**Hand-cranked meat grinder for the table edge**

**Who and why**
- Home cooks who mince a kilo or two at a time and don't want an electric machine.
- It clamps to a kitchen table, minces boneless meat and is stored in a drawer.

**Market**
- A cheap product; cost decides between workable solutions.
- 100,000 a year.

**Use**
- Takes meat in 25 mm cubes and gives a 5 mm mince.
- At least 0.3 kg a minute at 60 turns a minute.
- About 40 N at the handle in normal work. Nothing may yield at 80 N, even with the cutters jammed.
- Turning backward must free a jam.
- Stripped for washing without tools, and washed by hand.

**Table**
- Tops 10 to 30 mm thick, with as little as 45 mm of free overhang.
- Tightened by hand only. It must survive the fingers' full force, stay put at 80 N on the handle and leave no marks.
- A dish 40 mm high must fit under the outlet.

**Size and mass**
- At most 0.75 kg.
- Stored assembled in 260 x 260 x 80 mm.

**Must fit: size 5 cutters, sold as spares**
- Plate: 53.5 mm across, 5 mm thick, 8 mm centre hole, and a notch 5 mm wide whose floor is 24 mm from the centre.
- Knife: 46 mm across, 8 mm high, driven by an 8 mm square.

**Rules**
- Everything that touches meat must meet European food-contact rules and standards.

**Our works**
- We make metal kitchenware. Dedicated tools are affordable at this volume.
- Assembly is by hand, with small bench presses. No piece may need individual fitting or shimming.

---

**What 80 N at the handle does**

I take a crank radius of 142.5 mm. At 40 N it gives 5.7 N m, and at 80 N 11.4 N m. With the cutters jammed, all of that passes through crank, auger and knife drive. The hand's middle is also about 60 mm beyond the root of the auger's drive end, so the drive bends as well as twists.

**Crank outside the table, outlet above it**

If the crank turned above the table, the barrel's axis would have to be some 156 mm up. I let it swing outside the edge instead, so the axis is only 80.5 mm up. The other layout would add about 75 mm to a length of 254 mm and miss the 260 mm limit. The C-clamp therefore opens toward the outlet. Below the ring nut 45 mm remain for a dish.

**Holding on with finger force**

At the top of its circle the handle is 223 mm above the table, so 80 N tips the grinder sideways with 17.8 N m. A plain jaw as wide as the 16 mm frame would need 17.8 / 0.008 = 2,200 N to stay flat. Two feet under an arch, reaching 33 mm to each side, need about 530 N.

Tipping along the barrel now governs. The hand is 122 mm from the feet's front edge, and the screw 9.75 mm: 80 x 122 / 9.75 = 1,000 N. An M6 screw gives 1,500 N from about 1.8 N m at its loop, which I take as the fingers' full force. Its lead angle of about 3° locks itself.

The frame is an I-section 16 mm wide and 26 mm deep at its back, with a 4 mm web and a 3 mm flange outside. The flange round the throat is 4 mm thick, and 6 mm along the back. At 1,500 N the straight back carries 50 N m on 17,600 mm⁴, or 40 MPa with the direct pull. The crank's arm passes it with 9 mm to spare.

The lower bend is worse, and it sets the depth. The alloy yields at about 140 MPa, so the usual 1.5 allows 140 / 1.5 = 93 MPa. A back 19.5 mm deep with a 4 mm flange would see 89 MPa there as a curved beam, and I estimate 130 MPa with the flange's own bending. The deeper back sees 60 MPa as a curved beam, so about 130 x 60 / 89 = 88 MPa in all, still to be tested.

Cast iron has 2.7 times the density of aluminium. It would turn roughly 0.4 kg of castings into about 1 kg, so body, crank and ring nut are aluminium: the low-copper AlSi10Mg(Fe), for which A380 stands in the program.

**Moving meat forward, not round**

Where it enters the barrel, the throat is about 29 mm wide along the axis and 26 mm across it. A 25 mm cube is wider than that from corner to corner, so the meat has to give a little. In a smooth bore meat can turn with the auger, so six straight ribs, 1.5 mm high, hold it back. The flight clears them by 0.8 mm. Its pitch falls from 29 to 16 mm to pack the meat before the plate.

The last turn is 18 mm long, of which the flight fills about 5 mm, round an annulus of 8.1 cm². At 60% full and 60 turns a minute that is about 0.38 kg a minute.

With bare hands one could reach the auger about 40 mm below the rim, so a pusher comes with the grinder. Its plunger, 20 mm across, stops about 4 mm above the auger. The hand holds a knob above a 70 mm cover, which closes the hopper at the end of the stroke.

The auger is A356-T6, with a 14 mm core. An 8 mm knife square in the same alloy would see 107 MPa of shear in a jam, equivalent to 185 MPa, where the alloy may yield at about 165 MPa. So a stainless 304 stud is cast into the nose. It drives the knife, and its round tip runs in the plate's centre hole. The rear journal runs in an acetal bushing, which keeps aluminium from rubbing on aluminium; the bushing's flange takes the thrust.

**Keeping knife and plate together**

If the ring nut stopped against the barrel, castings and cutters would have to match to a few hundredths of a millimetre. Instead its lip presses the plate on the knife, and the load returns through auger, bushing and barrel to the M60 x 2 thread. The plate stops 1 mm short of its recess floor, and the ring has 1 mm left before the barrel. No shim is needed, and wear is taken up by turning the ring. A key in the notch keeps the plate from turning.

**A crank that comes off by hand**

A crank screwed to the auger would undo itself in reverse, and a tapered square drawn up tight on its flats would wedge. This square is 11.4 mm across at its root, in a socket 0.4 mm wider. The thumb screw pulls the socket's floor against the auger's end; the flats carry the torque. The price is about 3° of lash each way.

At the square's root, taken as an 11.4 mm round with a 6 mm hole for the thread, 42 MPa of shear and 36 MPa of bending make 82 MPa. The crank arm tapers from 16 x 8 to 10 x 7 mm. It bends at 56 MPa near the hub and twists at 41 MPa near the grip, equivalent to about 70 MPa.

**Making 100,000 a year**

Body, ring nut and crank are pressure die cast, which asks for draft, even walls and cored holes. Threads and bearing seats are machined. The auger's core is too thick for that process, so it is gravity die cast round the stud, with sloping flanks that leave the die.

Knife and plate are investment cast in stainless 420, hardened and ground. Drilling the plates would mean three million holes a year. Stud and grip pin are cold headed from stainless wire. The clamp screw is bent from mild steel rod, and its disc is pressed from steel sheet.

Bushing, disc cover (HDPE) and jaw pads (TPE) are moulded; the beads of cover and pads are small enough to strip off the core. The polypropylene thumb screw is moulded over its bolt. The pusher, of the same plastic, is a cup open at the top, so its walls stay about 2 mm thick. The beech grip is copy-turned and lacquered. The only bought part is that bolt, a plain stainless flange bolt, M6 x 16.

**Putting it together**

Run the clamp screw through its boss, add the disc and peen the tip. Snap on disc cover and pads. Press the bushing in through the mouth, then slide in auger, knife and plate, and screw on the ring until the knife drags lightly. Press the pin through the grip into the crank, push the crank on the auger and tighten the thumb screw. Drop the pusher into the hopper.

**Check against the brief**

- **Output:** 0.38 kg a minute by calculation; to be tested, as is the 40 N hand force.
- **Cubes and mince:** the 5 mm holes are met; whether 25 mm cubes squeeze through the throat unaided is to be tested, and if they don't, it must widen.
- **80 N, jammed:** the sections worked out above stay below yield. Of the driven pieces the stud is closest, at 185 MPa against about 205 MPa for soft 304, so its wire needs a guaranteed yield strength. The drive flats bear near their edges, so bruising is to be tested; the pressure there must be calculated first, and the drive enlarged if it is too high.
- **Jams:** the crank drives both ways, as there is no ratchet; whether that frees a jam is to be tested. The thumb screw may need a nip after turning backward.
- **Washing:** met; ring nut and thumb screw undo by hand.
- **Table thickness:** met; the clamp takes 0 to 35 mm, against 10 to 30.
- **Overhang:** met; it needs 39 mm of the 45.
- **Staying put:** to be tested. It needs 1,000 N of clamp force, and the pads are soft. Their friction must also hold 80 x 0.112 = 9 N m of twist on the table, still to be worked out.
- **Marks:** soft pads and a plastic cover touch the table; to be tested.
- **Full finger force:** not shown yet. The 88 MPa in the lower bend is an estimate, too close to the 93 allowed, and a greased thread pulls harder than 1,500 N. The bend must be calculated in full, thickened if need be, and proof tested. A lever through the loop can still spread the frame. The corners where arch and ribs meet the frame get a 1 mm radius in the die; the model shows them sharp.
- **Dish:** met, 45 mm against 40.
- **Mass:** likely but unproven, about 0.68 kg with the pusher by estimate, against 0.75; still to be weighed.
- **Storage:** met; 254 x 228 x 70 mm, against 260 x 260 x 80, with the clamp nearly shut, the crank along it and the pusher loose in the hopper.
- **Size 5 cutters:** met; the plate gets a 54 mm recess, 4.7 mm key and 7.75 mm tip, the knife a 48 mm chamber and 8 mm square.
- **Food contact:** to be tested. AlSi10Mg(Fe) and the auger's A356 are low enough in copper for EN 601; A380 itself, with 3 to 4%, would not be. What the materials release into food is still to be measured.
- **Assembly:** met; the ring nut sets the cutters, and nothing is shimmed or fitted individually.
- **Cost:** not costed; piece and tool prices must be worked out before release.

Two more weak spots remain. The throat has no fixed guard, so with the pusher out fingers can still reach the auger. The instructions must say to stop the crank while filling the hopper, and to feed only with the pusher. That doesn't remove the hazard, which stays open: the hopper needs a fixed guard, or the buyer's answer on going without. And the auger's thick core is hard to feed in casting, so the first ones should be cut open.

design.py (build123d, millimetres) builds the pieces and their assembly, and ends with product, the parts list, where each made piece names the folder of its shop programs. Its other words: bodies: what moves as one, the first standing still; joins: how the copies of a body hold; joints: a tree, each at 0 in the pose drawn; after: joints that move first; holds_by: the pair that keeps a setting, or hand, or load; lifted: off the floor for this move; stops: copies that meet at the end of a range; order: each copy with the way it comes from, and how far; show: about six seconds of the product at work; stands: false if it is held, hung or bolted down; mounted: what a wall, door or bench holds; set: formed after fitting; comes_out: pulls right out; yearly: how many are made in a year; spec: the ratings, loads, sizes and flows of such a product.

FILE: design.py
"""Size 5 hand-cranked meat grinder with table clamp, lying on its side: hopper toward +x, crank toward +y."""

from math import atan2, cos, pi, radians, sin, tan

from build123d import *


DRAFT = 2  # degrees, on the castings
LEAN = tan(radians(DRAFT))
UP = (Align.CENTER, Align.CENTER, Align.MIN)

# Cutters to the size 5 standard: a notched plate of 53.5 x 5 with a centre hole of 8, a knife of 46 x 8 on a square of 8
PLATE_D, PLATE_T, PLATE_BORE, NOTCH_W, NOTCH_R = 53.5, 5, 8, 5, 24
HOLE_D, HOLE_RINGS = 5, [(13, 12), (20.4, 18)]  # radius and count
KNIFE_D, KNIFE_H, KNIFE_HUB_D, KNIFE_RELIEF, KNIFE_SQUARE = 46, 8, 16, 0.6, 8.3
BLADES, BLADE_ROOT, BLADE_TIP, BEVEL = 4, (5.5, 7.5, 5), (KNIFE_D / 2, 4.5, 3.5), 60  # radius, width, height
STUD_D, STUD_SQUARE, STUD_CORNER_D = 7.75, 8, 10.5
STUD_Z = (-15, -6, 4, 20)  # tip, both ends of the square, and root, from the auger's nose

# Barrel and hopper; the body's origin is where their axes cross
BOSS_D, BOSS_Y, REAR_R, REAR_Y, FRONT_R, FRONT_Y, FLANGE_Y = 22, 36.5, 21, 23.5, 22.5, -60, -63.5
THREAD_D, THREAD_PITCH, LEAD_IN, MOUTH_Y = 60, 2, 1.3, -76  # M60 x 2
WALL, BACK_Y, BORE_RIBS, BORE_RIB_H = 2.7, 20, 6, 1.5
THREAD_PLAY = 0.15  # off the mouth's thread and onto the ring's, on the diameter: class 6H/6g
RECESS_D, RECESS_Y, CHAMBER_D, CHAMBER_Y, KEY_W, KEY_R = 54, -71, 48, -66, 4.7, 24.4
HOPPER_R, HOPPER_X, HOPPER_WALL, HOPPER_BLEND = 35, 56, 2.4, 2.5
HOPPER_FLARE = [(9, 13.5), (30, 22), (HOPPER_X - 1, HOPPER_R)]  # height and radius; the throat has no fixed guard, so meat is fed with the pusher

# Pusher, measured from the hopper's rim
PUSHER_TIP, PUSHER_TOP, PUSHER_WALL, PUSHER_COVER_T = -35, 20, 2, 2.5
PUSHER_R, PUSHER_LIP = (10, 10.6, 11.2), (29, 31.2, 3)  # radii of tip, root and knob; the lip's radii and depth

# C-frame: an I-section with ribs and ejector bosses on both sides
FRAME_W, WEB_T, RIB_H = 16, 4, 6  # the ribs prop the flanges in the bends
FLANGE_T, THROAT_T, BACK_T, RIB_T, FRAME_BLEND = 3, 4, 6, 2.6, 2.5  # the flange round the throat takes the clamp's pull, and is thickest along the back
HEEL_X, ANVIL_X, CROWN_X, SLOPE_X, PANEL_X, ROOT_X = -140, -124, -58, (-55, -35), -24, -12
SPINE_Y, THROAT_Y, NECK_Y, NECK_FRONT_Y = 40, 14, 13, -15  # the lower bend sets the depth of the back
HEEL_R, THROAT_R, SLOPE_R, NECK_R = 22, 9.5, 18, 15
FRAME_RIBS = [((-138.5, 27.5), (-122, 11.5)), ((-122.5, 38.5), (-121.5, 13.5)), ((-122.5, 38.5), (-111, 17.5)),
              ((-109.5, 38.5), (-112, 17.5)), ((-73.5, 38.5), (-73.5, 17.5)), ((-73, 38.5), (-62, 17)),
              ((-61.5, 38.5), (-61.5, 16.5)), ((-49.5, 32), (-60, 15)), ((-42, 21.5), (-56.5, 5))]
EJECTOR_D, EJECTOR_H, EJECTOR_MARK_D, EJECTORS = 7, 3.2, 4, [(-131, 7), (-89.5, 28.5), (-30.5, 0.5)]

# Jaw: an arch on two padded feet, across from the screw's boss
CLAMP_Y, CLAMP_BOSS_D, CLAMP_BOSS_X = -8, 17, -142.5
ARCH_X, ARCH_R, ARCH_T, ARCH_W, FIN_T, FIN_Z = -74.5, 17, 3.5, 17, 4.5, 10
FIN_KNEE = (-36, 14, 40)  # place, height and rounding of the corner from which the fin rises to the foot
PAD_WALL, PAD_SOLE, PAD_LIP = 1.6, 2, 1.6
FOOT_T, FOOT_W, FOOT_Z, BEAD = 4, 19.5, HOPPER_R - PAD_WALL, 0.6

# Ring nut
RING_D, RING_W, RING_LUGS, LUG_D, RING_TURN = 67, 15, 6, 5, -10
RING_LIP, RING_BORE, RELIEF_D, RELIEF_W = 2.5, 47, 60.4, 3.5

# Auger and bushing
JOURNAL_D, JOURNAL_L, RAMP_L = 13.3, 25.5, 1.5  # the drive's flats run out in ramps, short of the crank's hub
BUSH_D, BUSH_BORE, BUSH_L, BUSH_FLANGE_T, COLLAR_D, COLLAR_T = 17, 13.5, 18, 2, 24, 2.5
BUSH_PRESS, BUSH_LEAD, FUNNEL = 0.2, 0.6, 1.5  # interference, lead-in of the seat, and chamfers that guide the auger in
AUGER_L, CORE_D, FLIGHT_GAP, FLIGHT_TIP = 82, 14, 0.8, 2.5
PITCH_REAR, PITCH_FRONT, TURNS, FLIGHT_START = 29, 16, 3.375, (22.5, -3.5)  # angle and place
DRIVE_SQUARE, DRIVE_L, DRIVE_TAPER = 11.4, 12.5, 3
DRIVE_PLAY = 0.4  # across the flats, more than both castings scatter, so the hub seats on the auger's end and can't wedge
SCREW_D, TAP_DRILL, CLEAR_D, TAP_DEPTH, DRILL_DEPTH = 6, 5, 6.6, 16, 19  # M6

# Crank, grip and thumb screw
CRANK_R, HUB_D, HUB_L, EYE_D, EYE_Z, SEAM_W, SEAM_H = 142.5, 22.5, 16, 13, (4, 17), 1.3, 0.2
ARM_Z, ARM_ROOT, ARM_TIP = 9.5, (16, 8), (10, 7)  # width and thickness
ARM_SWAY = 7  # of the S-curve
GRIP_L, GRIP_BORE, GRIP_PLAY, GRIP_GAP = 84, 8.5, 0.3, 1.4  # end play under the pin's head, and toward the crank
GRIP_CONTOUR = [(12.6, 0, 1.2), (12.6, 7.5, 7), (8.2, 16, 22), (15.3, 60, 100), (8.6, GRIP_L, 2.5)]  # corners: radius, place, rounding
PIN_D, TAIL_D, TAIL_L, PIN_HEAD_D, PIN_HEAD_H, PIN_HEAD_R = 8, 6.5, 15.5, 12, 2, 1.5
THUMB_D, THUMB_RIM, THUMB_DOME, THUMB_H, WING_T, THUMB_TURN = 25, 5.5, 9, 18.5, 4.4, 4
CORING_R, CORING_DEPTH = (8.5, 10.6), 4
BOLT_L, BOLT_AF, BOLT_HEAD_H, BOLT_FLANGE_D, BOLT_FLANGE_T = 16, 10, 6.6, 14.2, 1.1  # DIN 6921 M6 x 16, plain under its flange
SEAT_D, SEAT_H, BOLT_SUNK = 11.5, 1.2, 0.8  # the bolt bears on a raised seat, so no plastic is clamped
PRESS = 0.015  # mean interference of the pin's tail, whose straight knurl cuts its own grooves

# Clamp screw and disc
SHOULDER_X, THREAD_L, LOOP_ANGLE = -92, 54, 33
LOOP = [(54.5, LOOP_ANGLE), (19, -90 - LOOP_ANGLE), (12.6, -90 - LOOP_ANGLE), (14, 0)]  # straight, then bend
LOOP_R = 6  # as tight as the rod bends
SPIGOT_D, SPIGOT_L, RIVET_D, RIVET_H = 3.5, 2.4, 5.2, 1
DISC_D, DISC_T, DISC_RISE, DISC_CONE_R, DISC_HOLE = 30, 2, 4, (5, 12), 3.8
COVER_D, COVER_H = 33.5, 6.5
COVER_FLOOR, COVER_RIBS, COVER_RIB_T = 2.5, (3.7, 7.8), 1.5  # radii of the ring ribs

# The stacks along barrel and clamp
THRUST_Y = BACK_Y - BUSH_FLANGE_T
KNIFE_Y = THRUST_Y - AUGER_L - KNIFE_H
HUB_Y = THRUST_Y + JOURNAL_L
BOLT_Y = HUB_Y + HUB_L + SEAT_H
GRIP_Y = HUB_Y + EYE_Z[1] + GRIP_GAP
SHANK_L = GRIP_GAP + GRIP_L + GRIP_PLAY
COVER_X = SHOULDER_X + DISC_RISE + DISC_T + COVER_FLOOR
SOLE_X = ARCH_X - FOOT_T - PAD_SOLE
PAD_H = PAD_SOLE + FOOT_T + PAD_LIP


def outline(*corners):
    """A polygon through corners (u, v), or (u, v, radius) where they are rounded."""
    with BuildSketch() as sketch:
        Polygon(*[corner[:2] for corner in corners], align=None)
        for u, v, radius in (corner for corner in corners if len(corner) == 3):
            fillet(sketch.vertices().sort_by_distance((u, v))[0], radius)
    return sketch.sketch


def turned(*corners, axis=Axis.Z):
    """A solid of revolution from its half section: corners (r, z) about Z, or (x, y) about X or Y."""
    with BuildPart() as part:
        with BuildSketch(Plane.XZ if axis == Axis.Z else Plane.XY):
            add(outline(*corners))
        revolve(axis=axis)
    return part.part


def drafted(sketch, height, angle=DRAFT):
    """A sketch on XY, raised with walls that lean in by the angle."""
    with BuildPart() as part:
        extrude(sketch, height, dir=(0, 0, 1))
        draft(part.faces().filter_by(Plane.XY, reverse=True), Plane.XY, angle)
    return part.part


def rib(start, end, thickness, height):
    """A drafted rib on the frame's web, filleted at its root."""
    run, root, web = Vector(end) - Vector(start), thickness / 2, WEB_T / 2 - 0.05
    side = [(root + 1.2, 0), (root + 1.2, web), (root, web, 0.8), (root - height * LEAN, height, 0.5)]
    with BuildPart() as part:
        with BuildSketch(Plane(start, x_dir=(-run.Y, run.X, 0), z_dir=run)):
            add(outline(*side, *[(-u, *rest) for u, *rest in side[::-1]]))
        extrude(amount=run.length)
    return part.part


def bore_r(y):
    """Radius of the barrel's tapered bore, between its ribs."""
    return REAR_R - WALL + (FRONT_R - REAR_R) * (REAR_Y - y) / (REAR_Y - FRONT_Y)


def barrel_room():  # the bushing's lead-in, ribbed bore, knife chamber, and plate recess with its key
    with BuildPart() as bore_rib:
        for y, crest in ((BACK_Y + 1, 1.5), (CHAMBER_Y, 0.75)):
            with BuildSketch(Plane.XZ.offset(-y)), Locations((bore_r(y) - BORE_RIB_H, 0)):
                Polygon((0, -crest), (6, -crest - 4), (6, crest + 4), (0, crest), align=None)
        loft()
    with BuildPart() as room:
        add(turned((0, BACK_Y + 4 * BUSH_LEAD), (BUSH_D / 2 - BUSH_LEAD, BACK_Y + 4 * BUSH_LEAD), (BUSH_D / 2 + BUSH_LEAD, BACK_Y),
                   (bore_r(BACK_Y), BACK_Y, 1), (bore_r(FLANGE_Y), FLANGE_Y), (CHAMBER_D / 2, CHAMBER_Y - 1, 2), (CHAMBER_D / 2 + 0.3, RECESS_Y),
                   (RECESS_D / 2, RECESS_Y, 0.6), (RECESS_D / 2 + 0.2, MOUTH_Y - 1), (0, MOUTH_Y - 1), axis=Axis.Y))
        add([bore_rib.part.rotate(Axis.Y, 360 * k / BORE_RIBS) for k in range(BORE_RIBS)], mode=Mode.SUBTRACT)
        with BuildSketch(Plane.XZ.offset(-RECESS_Y)), Locations((KEY_R + KEY_W / 2, 0)):
            RectangleRounded(KEY_W, KEY_W, 0.5)
        extrude(amount=RECESS_Y - MOUTH_Y + 1, taper=DRAFT, mode=Mode.SUBTRACT)
    return room.part


def hopper(wall=0):
    """The hopper's flared outside or, given a wall, its room; both edges of the rim are broken."""
    with BuildPart() as part:
        with BuildSketch():
            with BuildLine():
                flare = ThreePointArc(*[(x, r - wall) for x, r in HOPPER_FLARE])
                Polyline(flare @ 1, (HOPPER_X, HOPPER_R - (wall - 1 if wall else 0.6)), (HOPPER_X, 0), ((flare @ 0).X, 0), flare @ 0)
            make_face()
        revolve(axis=Axis.X)
    return part.part


def arch_room(length=FOOT_W + 1):  # the hollow between the feet, which widens toward the outlet
    with BuildPart() as room:
        with BuildSketch(Plane.XZ.offset(-CLAMP_Y - FOOT_W / 2 - 0.5)), Locations((ARCH_X - FOOT_T, 0)):
            SlotCenterToCenter(2 * FOOT_T, 2 * ARCH_R)
        extrude(amount=length, taper=-1.2)
    return room.part


def frame_panel():
    """What is hollowed out of one side of the C-frame, round its ribs and ejector bosses."""
    t, web, low, front, r = FLANGE_T, WEB_T / 2, CLAMP_Y + CLAMP_BOSS_D / 2 + 0.5, NECK_FRONT_Y - 5, EJECTOR_D / 2
    anvil, throat, crown = ANVIL_X - THROAT_T, THROAT_Y + BACK_T, CROWN_X + THROAT_T
    panel = outline((HEEL_X + t, low, 1), (anvil, low, 1), (anvil, throat, THROAT_R + THROAT_T), (crown, throat, THROAT_R + THROAT_T),
                    (crown, front), (PANEL_X, front), (PANEL_X, NECK_Y - t, 1), (SLOPE_X[1] - 1, NECK_Y - t, NECK_R + t),
                    (SLOPE_X[0] - 1, SPINE_Y - t, SLOPE_R - t), (HEEL_X + t, SPINE_Y - t, HEEL_R - t))
    with BuildPart() as pocket:
        add(Pos(0, 0, web) * drafted(panel, FRAME_W / 2, -3))
        fillet(pocket.faces().sort_by(Axis.Z)[0].edges(), 0.8)
        for start, end in FRAME_RIBS:
            add(rib(start, end, RIB_T, RIB_H), mode=Mode.SUBTRACT)
        with Locations(*EJECTORS):
            add(turned((0, 0), (r + 1.2, 0), (r + 1.2, web - 0.05), (r + 0.1, web - 0.05, 0.8), (r, EJECTOR_H, 0.4),
                       (EJECTOR_MARK_D / 2 + 0.3, EJECTOR_H), (EJECTOR_MARK_D / 2, EJECTOR_H - 0.5), (0, EJECTOR_H - 0.5)), mode=Mode.SUBTRACT)
    return pocket.part


def jaw_side():
    """Half of the arch with its foot, and the fin that ties them to the barrel."""
    with BuildPart() as fin:
        with BuildSketch(Plane.XZ):
            add(outline((ARCH_X - 1, 0), (ROOT_X, 0), (ROOT_X, FIN_Z + 7.5), (-REAR_R, FIN_Z, 10), FIN_KNEE, (ARCH_X - 1, FOOT_Z - 1)))
        extrude(amount=FIN_T, both=True)
        add(rib((SOLE_X, 0), (0, 0), FIN_T, FOOT_Z), mode=Mode.INTERSECT)
    with BuildPart() as jaw:
        inner, outer, w = ARCH_R - 1, ARCH_R + ARCH_T, ARCH_W / 2
        with BuildSketch(Pos(ARCH_X, 0) * Plane.XY):
            add(outline((inner, -w), (outer, 0.6 - w, 1), (outer, w - 0.6, 1), (inner, w)))
        revolve(axis=Axis((ARCH_X, 0, 0), (0, -1, 0)), revolution_arc=95)
        with BuildSketch(Plane.XY.offset(inner)), Locations((ARCH_X - FOOT_T / 2, 0)):
            Rectangle(FOOT_T, FOOT_W)
        extrude(amount=FOOT_Z - inner, taper=1)
        add(fin.part)
    return Pos(0, CLAMP_Y) * jaw.part


def body_outside():
    """Barrel, hopper, C-frame, jaw and screw boss, before their rooms and holes."""
    with BuildPart() as frame:
        add(drafted(outline((HEEL_X, CLAMP_Y), (ANVIL_X - 0.3, CLAMP_Y), (ANVIL_X - 0.3, THROAT_Y, THROAT_R), (CROWN_X, THROAT_Y, THROAT_R),
                            (CROWN_X, NECK_FRONT_Y), (ROOT_X, NECK_FRONT_Y), (ROOT_X, NECK_Y), (SLOPE_X[1], NECK_Y, NECK_R),
                            (SLOPE_X[0], SPINE_Y, SLOPE_R), (HEEL_X, SPINE_Y, HEEL_R)), FRAME_W / 2))
        fillet(frame.faces().sort_by(Axis.Z)[-1].edges(), 0.8)
        mirror(about=Plane.XY)
    with BuildPart() as body:
        add(turned((0, BOSS_Y + 0.5), (BOSS_D / 2, BOSS_Y, 0.8), (BOSS_D / 2, REAR_Y + 0.5, 1), (REAR_R, REAR_Y, 2), (FRONT_R, FRONT_Y, 2),
                   (THREAD_D / 2, FLANGE_Y), (THREAD_D / 2, MOUTH_Y + LEAD_IN), (THREAD_D / 2 - LEAD_IN, MOUTH_Y), (0, MOUTH_Y), axis=Axis.Y))
        add(hopper())
        fillet(body.edges(Select.NEW), HOPPER_BLEND)
        add(frame.part)
        fillet(body.edges(Select.NEW), FRAME_BLEND)
        for feature, mode in ((frame_panel(), Mode.SUBTRACT), (jaw_side(), Mode.ADD)):
            add([feature, feature.mirror(Plane.XY)], mode=mode)
        with Locations((0, CLAMP_Y)):
            add(turned((CLAMP_BOSS_X, 0), (ANVIL_X + 0.3, 0), (ANVIL_X, CLAMP_BOSS_D / 2), (CLAMP_BOSS_X, CLAMP_BOSS_D / 2, 0.8), axis=Axis.X))
    return body.part


def make_body():
    with BuildPart() as body:
        add(body_outside())
        add([barrel_room(), hopper(HOPPER_WALL), arch_room()], mode=Mode.SUBTRACT)
        with Locations(Pos(0, BOSS_Y + 1) * Rot(-90, 0, 0)):
            Hole(BUSH_D / 2, BOSS_Y)
        with Locations(Pos(CLAMP_BOSS_X, CLAMP_Y) * Rot(0, -90, 0)):
            Hole(SCREW_D / 2, ANVIL_X - CLAMP_BOSS_X + 1)
    return body.part


def make_bushing():  # pressed tight into the boss, which closes its bore by as much; its flange takes the auger's thrust
    bore, seat = (BUSH_BORE + BUSH_PRESS) / 2, (BUSH_D + BUSH_PRESS) / 2
    with BuildPart() as bushing:
        with BuildSketch(Plane.XZ):
            add(outline((bore + FUNNEL, 0), (COLLAR_D / 2, 0), (COLLAR_D / 2, BUSH_FLANGE_T), (seat, BUSH_FLANGE_T, 0.5),
                        (seat, BUSH_L - 1), (seat - 0.4, BUSH_L), (bore, BUSH_L), (bore, FUNNEL)))
        revolve(axis=Axis.Z)
    return bushing.part


def make_stud():  # round tip for the plate, square for the knife, and a knurled root that is cast into the auger's nose
    tip, low, high, root = STUD_Z
    with BuildPart() as stud:
        with BuildSketch(Plane.XY.offset(low)):
            Rectangle(STUD_SQUARE, STUD_SQUARE)
            Circle(STUD_CORNER_D / 2, mode=Mode.INTERSECT)
        extrude(amount=high - low)
        add(turned((0, tip), (STUD_D / 2, tip, 1), (STUD_D / 2, root, 0.5), (0, root)))
    return stud.part


def auger_worm():  # collar, core, and a left-handed flight with hollow flanks whose pitch shortens toward the knife
    with BuildPart() as worm:
        for turn in (k / 16 for k in range(int(TURNS * 16) + 1)):
            pitch = PITCH_REAR + (PITCH_FRONT - PITCH_REAR) * turn / TURNS
            z = FLIGHT_START[1] - turn * (PITCH_REAR + pitch) / 2
            tip, root = bore_r(THRUST_Y + z) - BORE_RIB_H - FLIGHT_GAP, CORE_D / 2 - 1
            flank = [(tip, 0), ((tip + root) / 2, 0.095 * pitch), (root, pitch / 4)]
            with BuildSketch(Plane.XZ.rotated((0, 0, FLIGHT_START[0] + 360 * turn))):
                with BuildLine():
                    rear, front = [ThreePointArc(*[(r, z + side * (FLIGHT_TIP / 2 + w)) for r, w in flank]) for side in (1, -1)]
                    Line(rear @ 0, front @ 0)
                    Line(rear @ 1, front @ 1)
                make_face()
        loft()
        with Locations((0, 0, -AUGER_L)):
            Box(CHAMBER_D, CHAMBER_D, AUGER_L - 1, align=UP, mode=Mode.INTERSECT)
        add(turned((0, 0), (COLLAR_D / 2, 0), (COLLAR_D / 2, -COLLAR_T), (CORE_D / 2, -COLLAR_T - 1.5, 2), (CORE_D / 2, -AUGER_L), (0, -AUGER_L)))
    return worm.part


def drive_square(play=0, lead=0):  # the drafted square of auger and crank, from the hub's face; the socket is wider by play, its ramps deeper by lead
    root, tip = ((DRIVE_SQUARE + play) / 2 - z * tan(radians(DRIVE_TAPER)) for z in (lead, DRIVE_L))
    side = [(JOURNAL_D / 2 + 0.1, lead - RAMP_L), (root, lead, 2), (tip, DRIVE_L)]
    with BuildPart() as square:
        for plane, mode in ((Plane.XZ, Mode.ADD), (Plane.YZ, Mode.INTERSECT)):
            with BuildSketch(plane):
                add(outline(*side, *[(-u, *rest) for u, *rest in side[::-1]]))
            extrude(amount=JOURNAL_D, both=True, mode=mode)
    return square.part


def drive_end():  # the auger's square, with its corners rounded off and its tip chamfered
    r = JOURNAL_D / 2
    with BuildPart() as end:
        add(turned((0, -RAMP_L), (r, -RAMP_L), (r - 0.3, DRIVE_L - FUNNEL), (r - 0.3 - FUNNEL, DRIVE_L), (0, DRIVE_L)))
        add(drive_square(), mode=Mode.INTERSECT)
    return end.part


def make_auger():
    with BuildPart() as auger:
        add(auger_worm())
        Cylinder(JOURNAL_D / 2, JOURNAL_L - RAMP_L, align=UP)
        add(Pos(0, 0, JOURNAL_L) * drive_end())
        with Locations((0, 0, JOURNAL_L + DRIVE_L)):
            Hole(SCREW_D / 2, TAP_DEPTH)
            Hole(TAP_DRILL / 2, DRILL_DEPTH)
        add(Pos(0, 0, -AUGER_L) * make_stud(), mode=Mode.SUBTRACT)
    return auger.part


def knife_square(length=KNIFE_H):
    with BuildPart() as hole:
        with BuildSketch():
            RectangleRounded(KNIFE_SQUARE, KNIFE_SQUARE, 0.8)
        extrude(amount=length)
    return hole.part


def make_knife():  # each blade is bevelled on its leading side, and the hub stands clear of the plate
    edge = -BLADE_TIP[1] / 2
    with BuildPart() as blade:
        for x, width, height in (BLADE_ROOT, BLADE_TIP):
            with BuildSketch(Plane.YZ.offset(x)):
                Polygon((edge, 0), (edge + width, 0), (edge + width - 0.3, height), (edge + height / tan(radians(BEVEL)), height), align=None)
        loft()
    with BuildPart() as knife:
        with PolarLocations(0, BLADES):
            add(blade.part)
        Cone(KNIFE_D / 2, KNIFE_D / 2 - 1, KNIFE_H, align=UP, mode=Mode.INTERSECT)
        Cone(KNIFE_HUB_D / 2, KNIFE_HUB_D / 2 - 0.5, KNIFE_H, align=UP)
        Cylinder(KNIFE_HUB_D / 2 + 0.3, KNIFE_RELIEF, align=UP, mode=Mode.SUBTRACT)
        add(knife_square(), mode=Mode.SUBTRACT)
    return knife.part


def plate_holes():
    """Places of the cutting holes, in rings that straddle the notch."""
    return [place for radius, count in HOLE_RINGS for place in PolarLocations(radius, count, 180 / count)]

def plate_outline():
    with BuildSketch() as disc:
        Circle(PLATE_D / 2)
        with Locations((NOTCH_R + NOTCH_W / 2, 0)):
            RectangleRounded(NOTCH_W, NOTCH_W, 0.8, mode=Mode.SUBTRACT)
    return disc.sketch


def make_plate():  # the holes cut with their edges on either face
    with BuildPart() as plate:
        extrude(plate_outline(), PLATE_T)
        Hole(PLATE_BORE / 2)
        with Locations(*plate_holes()):
            Hole(HOLE_D / 2)
    return plate.part


def ring_outside():
    with BuildPart() as ring:
        Cone(RING_D / 2 - RING_W * LEAN, RING_D / 2, RING_W, align=UP)
        with PolarLocations(RING_D / 2 - 0.3, RING_LUGS):
            Cone(LUG_D / 2 - RING_W * LEAN, LUG_D / 2, RING_W, align=UP, rotation=(0, 0, 180))
        fillet(ring.edges(Select.NEW), 1.5)
        fillet(ring.faces().sort_by(Axis.Z)[0].edges(), 0.8)
    return ring.part


def make_ring():
    with BuildPart() as ring:
        add(ring_outside())
        add(turned((0, 0), (RING_BORE / 2 - 0.2, 0), (RING_BORE / 2, RING_LIP), (RELIEF_D / 2, RING_LIP), (RELIEF_D / 2, RING_LIP + RELIEF_W),
                   (THREAD_D / 2, RING_LIP + RELIEF_W), (THREAD_D / 2, RING_W), (0, RING_W)), mode=Mode.SUBTRACT)
    return ring.part

def crank_outside():
    """S-curved arm of oval section, with hub and eye drafted both ways from its middle, where a seam runs round the hub."""
    hub, eye = HUB_D / 2, EYE_D / 2
    with BuildPart() as crank:
        for t in (k / 12 for k in range(13)):
            width, thickness = (root + (tip - root) * t for root, tip in zip(ARM_ROOT, ARM_TIP))
            with BuildSketch(Plane.YZ.offset(-CRANK_R * t)), Locations((ARM_SWAY * sin(2 * pi * t) * sin(pi * t) ** 0.5, ARM_Z)):
                Ellipse(width / 2, thickness / 2)
        loft()
        add(turned((0, 0), (hub - 0.3, 0, 0.8), (hub, ARM_Z, 30), (hub - 0.25, HUB_L, 0.8),
                   (SEAT_D / 2, HUB_L), (SEAT_D / 2 - 0.2, HUB_L + SEAT_H), (0, HUB_L + SEAT_H)))
        fillet(crank.edges(Select.NEW), 1.5)
        with Locations(Pos(-CRANK_R, 0) * Rot(0, 0, 180)):
            add(turned((0, EYE_Z[0]), (eye - 0.3, EYE_Z[0], 2), (eye, ARM_Z, 30), (eye - 0.3, EYE_Z[1], 1.5), (0, EYE_Z[1])))
        fillet(crank.edges(Select.NEW), 1)
        with Locations((0, 0, ARM_Z)):
            add(turned((hub - 1, -SEAM_W * 2), (hub + SEAM_H, -SEAM_W / 2), (hub + SEAM_H, SEAM_W / 2), (hub - 1, SEAM_W * 2)))
    return crank.part


def crank_socket():  # its floor seats on the auger's end, its flats drive with play, and its corners stand clear
    r = JOURNAL_D / 2 + 0.5
    with BuildPart() as socket:
        add(turned((0, 0), (r, 0), (r - DRIVE_L * LEAN, DRIVE_L, 0.6), (0, DRIVE_L)))
        add(drive_square(DRIVE_PLAY, RAMP_L), mode=Mode.INTERSECT)
        Cylinder(CLEAR_D / 2, HUB_L + SEAT_H, align=UP)
    return socket.part


def make_crank():
    with BuildPart() as crank:
        add(crank_outside())
        add(crank_socket(), mode=Mode.SUBTRACT)
        with Locations((-CRANK_R, 0, EYE_Z[1])):
            CounterSinkHole(TAIL_D / 2, PIN_D / 2, counter_sink_angle=90)
    return crank.part


def make_grip():
    with BuildPart() as grip:
        add(turned((0, 0), *GRIP_CONTOUR, (0, GRIP_L)))
        Hole(GRIP_BORE / 2)
    return grip.part


def make_pin():
    """A low round head, and a knurled tail that is pressed in until the cone of its shoulder, at the origin, seats in the eye."""
    r, tail, head = PIN_D / 2, (TAIL_D + PRESS) / 2, PIN_HEAD_D / 2
    with BuildPart() as pin:
        with BuildSketch(Plane.XZ):
            add(outline((0, -TAIL_L), (tail - 0.4, -TAIL_L), (tail, 1 - TAIL_L), (tail, tail - r), (r, 0), (r, SHANK_L, 0.3),
                        (head, SHANK_L, 0.3), (head, SHANK_L + PIN_HEAD_H, PIN_HEAD_R), (0, SHANK_L + PIN_HEAD_H)))
        revolve(axis=Axis.Z)
    return pin.part


def make_bolt():
    r, flange = SCREW_D / 2, BOLT_FLANGE_D / 2
    with BuildPart() as bolt:
        with BuildSketch():
            RegularPolygon(BOLT_AF / 2, 6, major_radius=False)
        extrude(amount=BOLT_HEAD_H)
        add(turned((0, -BOLT_L), (r - 0.6, -BOLT_L), (r, 0.6 - BOLT_L), (r, 0), (flange, 0), (flange, BOLT_FLANGE_T), (0, BOLT_HEAD_H / 2)))
    return bolt.part


def make_thumb_screw():
    """A wing on a domed flange, cored from below and moulded over the bolt's head, with a lip under its rim."""
    r, (inner, outer) = THUMB_D / 2, CORING_R
    with BuildPart() as head:
        with BuildSketch(Plane.XY.offset(THUMB_RIM - 1)):
            Rectangle(WING_T, THUMB_D)
        extrude(amount=THUMB_H, taper=1.5)
        with BuildSketch(Plane.YZ):
            add(outline((2 - r, 0), (r - 2, 0), (r - 3, THUMB_H - 1, 4), (0, THUMB_H, 30), (3 - r, THUMB_H - 1, 4)))
        extrude(amount=WING_T, both=True, mode=Mode.INTERSECT)
        fillet([edge for side in head.faces().sort_by(SortBy.AREA)[-2:] for edge in side.edges().sort_by(Axis.Z)[1:]], 1.2)
        add(turned((0, 0), (r, 0), (r - 0.2, THUMB_RIM, 0.8), (r / 3, THUMB_DOME, 8), (0, THUMB_DOME)))
        fillet(head.edges(Select.NEW).filter_by(lambda edge: abs(edge.center().X) > WING_T / 3), 0.8)
        add(turned((inner, 0), (outer, 0), (outer - 0.2, CORING_DEPTH, 0.8), (inner + 0.2, CORING_DEPTH, 0.8)), mode=Mode.SUBTRACT)
        add(Pos(0, 0, BOLT_SUNK) * make_bolt(), mode=Mode.SUBTRACT)
        Cylinder(SEAT_D / 2 + 0.4, BOLT_SUNK, align=UP, mode=Mode.SUBTRACT)
    return head.part


def make_pusher():
    """A cup, open at the top: plunger below the hopper's rim, knob above it, and a cover that a lip centres in the hopper."""
    (tip, root, knob), (inner, outer, depth), wall = PUSHER_R, PUSHER_LIP, PUSHER_WALL
    return turned((0, PUSHER_TIP), (tip, PUSHER_TIP, 2), (root, 0, 1), (inner, 0), (inner + 0.2, -depth), (outer - 0.2, -depth), (outer, 0),
                  (HOPPER_R, 0), (HOPPER_R, PUSHER_COVER_T, 1), (knob, PUSHER_COVER_T, 2), (knob - 0.3, PUSHER_TOP, 0.8),
                  (knob - 0.3 - wall, PUSHER_TOP, 0.8), (tip - wall, PUSHER_TIP + wall, 1.5), (0, PUSHER_TIP + wall))


def clamp_rod():
    """The rod from its shoulder toward -x and round the triangular loop."""
    with BuildPart() as rod:
        with BuildLine():
            at, way = Vector(), Vector(-1, 0)
            for straight, angle in LOOP:
                at = Line(at, at + way * straight) @ 1
                if angle:
                    bend = JernArc(at, way, LOOP_R, angle)
                    at, way = bend @ 1, bend % 1
        with BuildSketch(Plane.YZ):
            Circle(SCREW_D / 2)
        sweep()
    return rod.part


def make_clamp_screw():
    """Its tip is peened loosely over the disc."""
    with BuildPart() as screw:
        add(clamp_rod())
        add(turned((0, 0), (SPIGOT_L + RIVET_H, 0), (SPIGOT_L + RIVET_H, RIVET_D / 2, 0.6), (SPIGOT_L, RIVET_D / 2),
                   (SPIGOT_L, SPIGOT_D / 2), (0, SPIGOT_D / 2), axis=Axis.X))
    return screw.part


def disc_section(inner=DISC_HOLE / 2, outer=DISC_D / 2):
    """Corners of the dish's back and of its face, each from the middle outward."""
    (start, end), t = DISC_CONE_R, DISC_T
    shift = t * tan(atan2(DISC_RISE, end - start) / 2)
    return ([(inner, 0), (start, 0, 2 * t), (end, DISC_RISE, t), (outer, DISC_RISE)],
            [(inner, t), (start - shift, t, t), (end - shift, DISC_RISE + t, 2 * t), (outer, DISC_RISE + t)])


def make_disc():
    back, face = disc_section()
    with BuildPart() as disc:
        with BuildSketch(Plane.XZ):
            add(outline(*back, *face[::-1]))
        revolve(axis=Axis.Z)
    return disc.part


def make_cover():
    """A cap, sole at the origin, whose bead snaps behind the disc's rim; ring ribs prop its floor on the dish."""
    r, seat, w = DISC_D / 2, -COVER_FLOOR - DISC_T, COVER_RIB_T / 2
    with BuildPart() as cover:
        with BuildSketch(Plane.XZ):
            add(outline((0, 0), (0, -COVER_FLOOR), (r, -COVER_FLOOR), (r, seat), (r - BEAD, seat - 0.3), (r - BEAD, seat - 0.7), (r, -COVER_H),
                        (COVER_D / 2, -COVER_H), (COVER_D / 2 - 0.2, 0, 1)))
            with Locations(*[(radius, -COVER_FLOOR) for radius in COVER_RIBS]):
                Polygon((-w, 0), (0.1 - w, -DISC_RISE), (w - 0.1, -DISC_RISE), (w, 0), align=None)
        revolve(axis=Axis.Z)
        add(Pos(0, 0, seat - DISC_RISE) * make_disc(), mode=Mode.SUBTRACT)
    return cover.part


def make_pad():
    """A boot, sole at the origin, whose two beads snap over the ends of a foot."""
    length, w, seat = FOOT_Z - ARCH_R, FOOT_W / 2, PAD_SOLE + FOOT_T
    with BuildPart() as pad:
        with BuildSketch(Plane.XY.offset(PAD_H)):
            RectangleRounded(length + 2 * PAD_WALL, FOOT_W + 2 * PAD_WALL, 1.5)
        extrude(amount=-PAD_H, taper=1)
        fillet(pad.faces().sort_by(Axis.Z)[0].edges(), 0.8)
        with BuildSketch(Plane.YZ):
            Polygon((0, PAD_SOLE), (w, PAD_SOLE), (w, seat), (w - BEAD, seat + 0.1), (w - BEAD, seat + 0.5), (w, PAD_H), (0, PAD_H), align=None)
            mirror(about=Plane.YZ)
        extrude(amount=length / 2, both=True, mode=Mode.SUBTRACT)
    return pad.part


def on_barrel(y, x=0, turn=0):
    """Puts a piece's z along the barrel."""
    return Pos(x, y, HOPPER_R) * Rot(-90, 0, turn)


def on_clamp(x, z=0):
    """Puts a piece's z along the clamp screw."""
    return Pos(x, CLAMP_Y, HOPPER_R + z) * Rot(0, 90, 0)


if __name__ == "__main__":
    jaw_pad = make_pad()
    assembly = Compound(children=[
        Pos(0, 0, HOPPER_R) * make_body(),  # Body-1
        on_barrel(THRUST_Y) * make_bushing(),  # Bushing-1
        on_barrel(THRUST_Y) * make_auger(),  # Auger-1
        on_barrel(THRUST_Y - AUGER_L) * make_stud(),  # Stud-1
        on_barrel(KNIFE_Y) * make_knife(),  # Knife-1
        on_barrel(KNIFE_Y - PLATE_T) * make_plate(),  # Plate-1
        on_barrel(KNIFE_Y - PLATE_T - RING_LIP, turn=RING_TURN) * make_ring(),  # Ring nut-1
        on_barrel(HUB_Y) * make_crank(),  # Crank-1
        on_barrel(BOLT_Y - BOLT_SUNK, turn=THUMB_TURN) * make_thumb_screw(),  # Thumb screw-1
        on_barrel(BOLT_Y, turn=THUMB_TURN) * make_bolt(),  # Bolt-1
        on_barrel(GRIP_Y, -CRANK_R) * make_grip(),  # Grip-1
        on_barrel(HUB_Y + EYE_Z[1], -CRANK_R) * make_pin(),  # Grip pin-1
        Pos(HOPPER_X, 0, HOPPER_R) * Rot(0, 90, 0) * make_pusher(),  # Pusher-1
        Pos(SHOULDER_X, CLAMP_Y, HOPPER_R) * make_clamp_screw(),  # Clamp screw-1
        on_clamp(SHOULDER_X) * make_disc(),  # Pressure disc-1
        on_clamp(COVER_X) * make_cover(),  # Disc cover-1
        *[on_clamp(SOLE_X, side * (ARCH_R + FOOT_Z) / 2) * jaw_pad for side in (1, -1)],  # Jaw pad
    ])

OUTLET, REAR, CLAMP = [0, -1, 0], [0, 1, 0], [1, 0, 0]
OPEN, SHUT = 360 * (ANVIL_X - SHOULDER_X), 360 * (SOLE_X - COVER_X)  # degrees of the M6 x 1 screw
CUTTERS_OFF, CRANK_OFF = 16, 16  # travel until they are free
RING_OFF, THUMB_OFF = 360 * CUTTERS_OFF / THREAD_PITCH, 360 * CRANK_OFF
HAND = 80  # newtons at the grip, at most
CASTING = {"material": "aluminium A380", "finish": "polished aluminium"}

product = {
    "name": "Hand-cranked meat grinder, size 5",
    "yearly": 100000,
    "pieces": {
        "Body": {"folder": "body", **CASTING, "threads": [
            {"male": True, "d": THREAD_D, "pitch": THREAD_PITCH, "from": [0, MOUTH_Y, 0], "to": [0, FLANGE_Y, 0]},
            {"male": False, "d": SCREW_D, "pitch": 1, "from": [CLAMP_BOSS_X, CLAMP_Y, 0], "to": [ANVIL_X, CLAMP_Y, 0]}]},
        "Bushing": {"folder": "bushing", "material": "acetal (POM)", "finish": "white plastic"},
        "Auger": {"folder": "auger", "material": "aluminium A356", "finish": "aluminium"},
        "Stud": {"folder": "stud", "material": "stainless steel 304", "finish": "stainless steel"},
        "Knife": {"folder": "knife", "material": "stainless steel 420", "finish": "stainless steel"},
        "Plate": {"folder": "plate", "material": "stainless steel 420", "finish": "stainless steel"},
        "Ring nut": {"folder": "ring_nut", **CASTING, "threads": [
            {"male": False, "d": THREAD_D, "pitch": THREAD_PITCH, "from": [0, 0, RING_W], "to": [0, 0, RING_LIP + RELIEF_W]}]},
        "Crank": {"folder": "crank", **CASTING},
        "Thumb screw": {"folder": "thumb_screw", "material": "PP", "finish": "white plastic"},
        "Bolt": {"bought": f"plain flange bolt DIN 6921 M{SCREW_D}x{BOLT_L} A2", "material": "stainless steel 304", "finish": "stainless steel", "grams": 7, "threads": [
            {"male": True, "d": SCREW_D, "pitch": 1, "from": [0, 0, 0], "to": [0, 0, -BOLT_L]}]},
        "Grip": {"folder": "grip", "material": "beech", "finish": "#e0a008 paint"},
        "Grip pin": {"folder": "grip_pin", "material": "stainless steel 304", "finish": "stainless steel"},
        "Pusher": {"folder": "pusher", "material": "PP", "finish": "white plastic"},
        "Clamp screw": {"folder": "clamp_screw", "material": "mild steel S235", "finish": "zinc steel", "set": True, "threads": [
            {"male": True, "d": SCREW_D, "pitch": 1, "from": [0, 0, 0], "to": [-THREAD_L, 0, 0]}]},
        "Pressure disc": {"folder": "pressure_disc", "material": "structural steel S355", "finish": "zinc steel"},
        "Disc cover": {"folder": "disc_cover", "material": "HDPE", "finish": "white plastic"},
        "Jaw pad": {"folder": "jaw_pad", "material": "TPE", "finish": "white plastic"},
    },
    "bodies": {
        "frame": ["Body-1", "Bushing-1", "Jaw pad-1", "Jaw pad-2"],
        "rotor": ["Auger-1", "Stud-1"],
        "knife": ["Knife-1"],
        "arm": ["Crank-1", "Grip pin-1"],
        "thumb": ["Thumb screw-1", "Bolt-1"],
        "grip": ["Grip-1"],
        "ring": ["Ring nut-1"],
        "plate": ["Plate-1"],
        "screw": ["Clamp screw-1"],
        "disc": ["Pressure disc-1", "Disc cover-1"],
        "pusher": ["Pusher-1"],
    },
    "joins": [["Bushing-1", "Body-1", "press"], ["Grip pin-1", "Crank-1", "press"], ["Thumb screw-1", "Bolt-1", "overmould"],
              ["Auger-1", "Stud-1", "overmould"],  # die cast round the stud
              ["Disc cover-1", "Pressure disc-1", "snap"], ["Jaw pad-1", "Body-1", "snap"], ["Jaw pad-2", "Body-1", "snap"]],
    "joints": [
        # It is turned while clamped upright at a table's edge, and the stripped auger also pulls out of the mouth
        {"name": "crank", "type": "hinge", "on": "frame", "moves": "rotor", "at": [0, THRUST_Y, HOPPER_R], "axis": OUTLET, "holds_by": "hand", "lifted": True},
        # Crank and knife turn with the auger on their squares, and come off them for washing; the thumb screw clamps the crank against the auger's end
        {"name": "thumb", "type": "screw", "on": "rotor", "moves": "thumb", "at": [0, BOLT_Y, HOPPER_R], "axis": REAR, "pitch": 1,
         "range": [0, THUMB_OFF], "comes_out": True, "holds_by": ["Bolt-1", "Crank-1"]},
        {"name": "arm", "type": "slide", "on": "rotor", "moves": "arm", "at": [0, HUB_Y, HOPPER_R], "axis": REAR,
         "range": [0, CRANK_OFF], "comes_out": True, "after": {"thumb": THUMB_OFF}},
        {"name": "knife", "type": "slide", "on": "rotor", "moves": "knife", "at": [0, KNIFE_Y, HOPPER_R], "axis": OUTLET,
         "range": [0, CUTTERS_OFF], "comes_out": True, "after": {"ring": RING_OFF, "plate": CUTTERS_OFF}},
        {"name": "grip", "type": "hinge", "on": "arm", "moves": "grip", "at": [-CRANK_R, GRIP_Y, HOPPER_R], "axis": OUTLET},
        # The plate floats on its key, and the ring nut sets it against the knife
        {"name": "ring", "type": "screw", "on": "frame", "moves": "ring", "at": [0, MOUTH_Y, HOPPER_R], "axis": OUTLET, "pitch": THREAD_PITCH,
         "range": [0, RING_OFF], "comes_out": True, "holds_by": ["Ring nut-1", "Plate-1"]},
        {"name": "plate", "type": "slide", "on": "frame", "moves": "plate", "at": [0, KNIFE_Y, HOPPER_R], "axis": OUTLET,
         "range": [0, CUTTERS_OFF], "comes_out": True, "after": {"ring": RING_OFF}},
        # The thread locks itself once it is loaded against the table
        {"name": "clamp", "type": "screw", "on": "frame", "moves": "screw", "at": [ANVIL_X, CLAMP_Y, HOPPER_R], "axis": CLAMP, "pitch": 1,
         "range": [OPEN, SHUT], "holds_by": ["Clamp screw-1", "Body-1"]},
        # The disc also tilts a few degrees in its play
        {"name": "swivel", "type": "hinge", "on": "screw", "moves": "disc", "at": [SHOULDER_X, CLAMP_Y, HOPPER_R], "axis": CLAMP},
        # The pusher slides down the hopper until its cover meets the rim, and comes out by hand
        {"name": "pusher", "type": "slide", "on": "frame", "moves": "pusher", "at": [HOPPER_X, 0, HOPPER_R], "axis": [1, 0, 0],
         "range": [0, 1 - PUSHER_TIP], "comes_out": True, "holds_by": "hand", "lifted": True},
    ],
    "stops": [{"joint": "ring", "at": 0, "between": ["Ring nut-1", "Plate-1"]},
              {"joint": "plate", "at": 0, "between": ["Plate-1", "Knife-1"]},
              {"joint": "knife", "at": 0, "between": ["Knife-1", "Auger-1"]},
              {"joint": "thumb", "at": 0, "between": ["Bolt-1", "Crank-1"]},
              {"joint": "arm", "at": 0, "between": ["Crank-1", "Auger-1"]},
              {"joint": "clamp", "at": OPEN, "between": ["Pressure disc-1", "Body-1"]},
              {"joint": "clamp", "at": SHUT, "between": ["Disc cover-1", "Jaw pad-1"]},
              {"joint": "pusher", "at": 0, "between": ["Pusher-1", "Body-1"]}],
    # Clamp screw, ring nut and thumb screw are screwed in, and "worm" and "wing" come whole from their dies
    "order": [
        {"put": ["Body-1"]},
        {"put": ["Clamp screw-1"], "from": [-1, 0, 0], "travel": 60},
        {"put": ["Pressure disc-1"], "path": [[6, 0, 0], [0, -60, 0]]},
        {"put": ["Disc cover-1"], "path": [[7, 0, 0], [0, -60, 0]]},
        {"put": ["Jaw pad-1", "Jaw pad-2"], "path": [[-7, 0, 0], [0, -60, 0]]},
        {"put": ["Bushing-1"], "from": OUTLET, "travel": 120},
        {"group": "worm", "steps": [{"put": ["Stud-1"]}, {"put": ["Auger-1"], "from": REAR, "travel": 110}]},
        {"put": ["@worm"], "from": OUTLET, "travel": 140},
        {"put": ["Knife-1"], "from": OUTLET, "travel": 20},
        {"put": ["Plate-1"], "from": OUTLET, "travel": 20},
        {"put": ["Ring nut-1"], "from": OUTLET, "travel": 20},
        {"group": "handle", "steps": [{"put": ["Crank-1"]}, {"put": ["Grip-1"], "from": REAR, "travel": 10}, {"put": ["Grip pin-1"], "from": REAR, "travel": 110}]},
        {"put": ["@handle"], "from": REAR, "travel": 20},
        {"group": "wing", "steps": [{"put": ["Bolt-1"]}, {"put": ["Thumb screw-1"], "from": REAR, "travel": 20}]},
        {"put": ["@wing"], "from": REAR, "travel": 25},
        {"put": ["Pusher-1"], "from": [1, 0, 0], "travel": 60},
    ],
    "show": [{"move": {"clamp": -20 * 360, "swivel": 20 * 360}, "seconds": 2},
             {"move": {"crank": 1080, "grip": -1080}, "seconds": 4, "steady": True}],
    "stands": False,  # in use it is clamped to a table
    "mounted": ["Jaw pad-1", "Jaw pad-2"],  # the table is gripped between these and the disc cover
    "spec": {
        "size": [254, 228, 70],
        "grams": 680,
        "loads": [{"on": "Grip-1", "newtons": HAND, "way": [0, 0, 1]}, {"joint": "crank", "newton_metres": HAND * CRANK_R / 1000},
                  {"on": "Disc cover-1", "newtons": 1500, "way": [-1, 0, 0]}],
        "flows": [{"of": "meat", "in": [HOPPER_X - 10, 0, HOPPER_R + 20], "out": [0, MOUTH_Y, HOPPER_R + HOLE_RINGS[1][0]], "bore": 4}],
    },
}
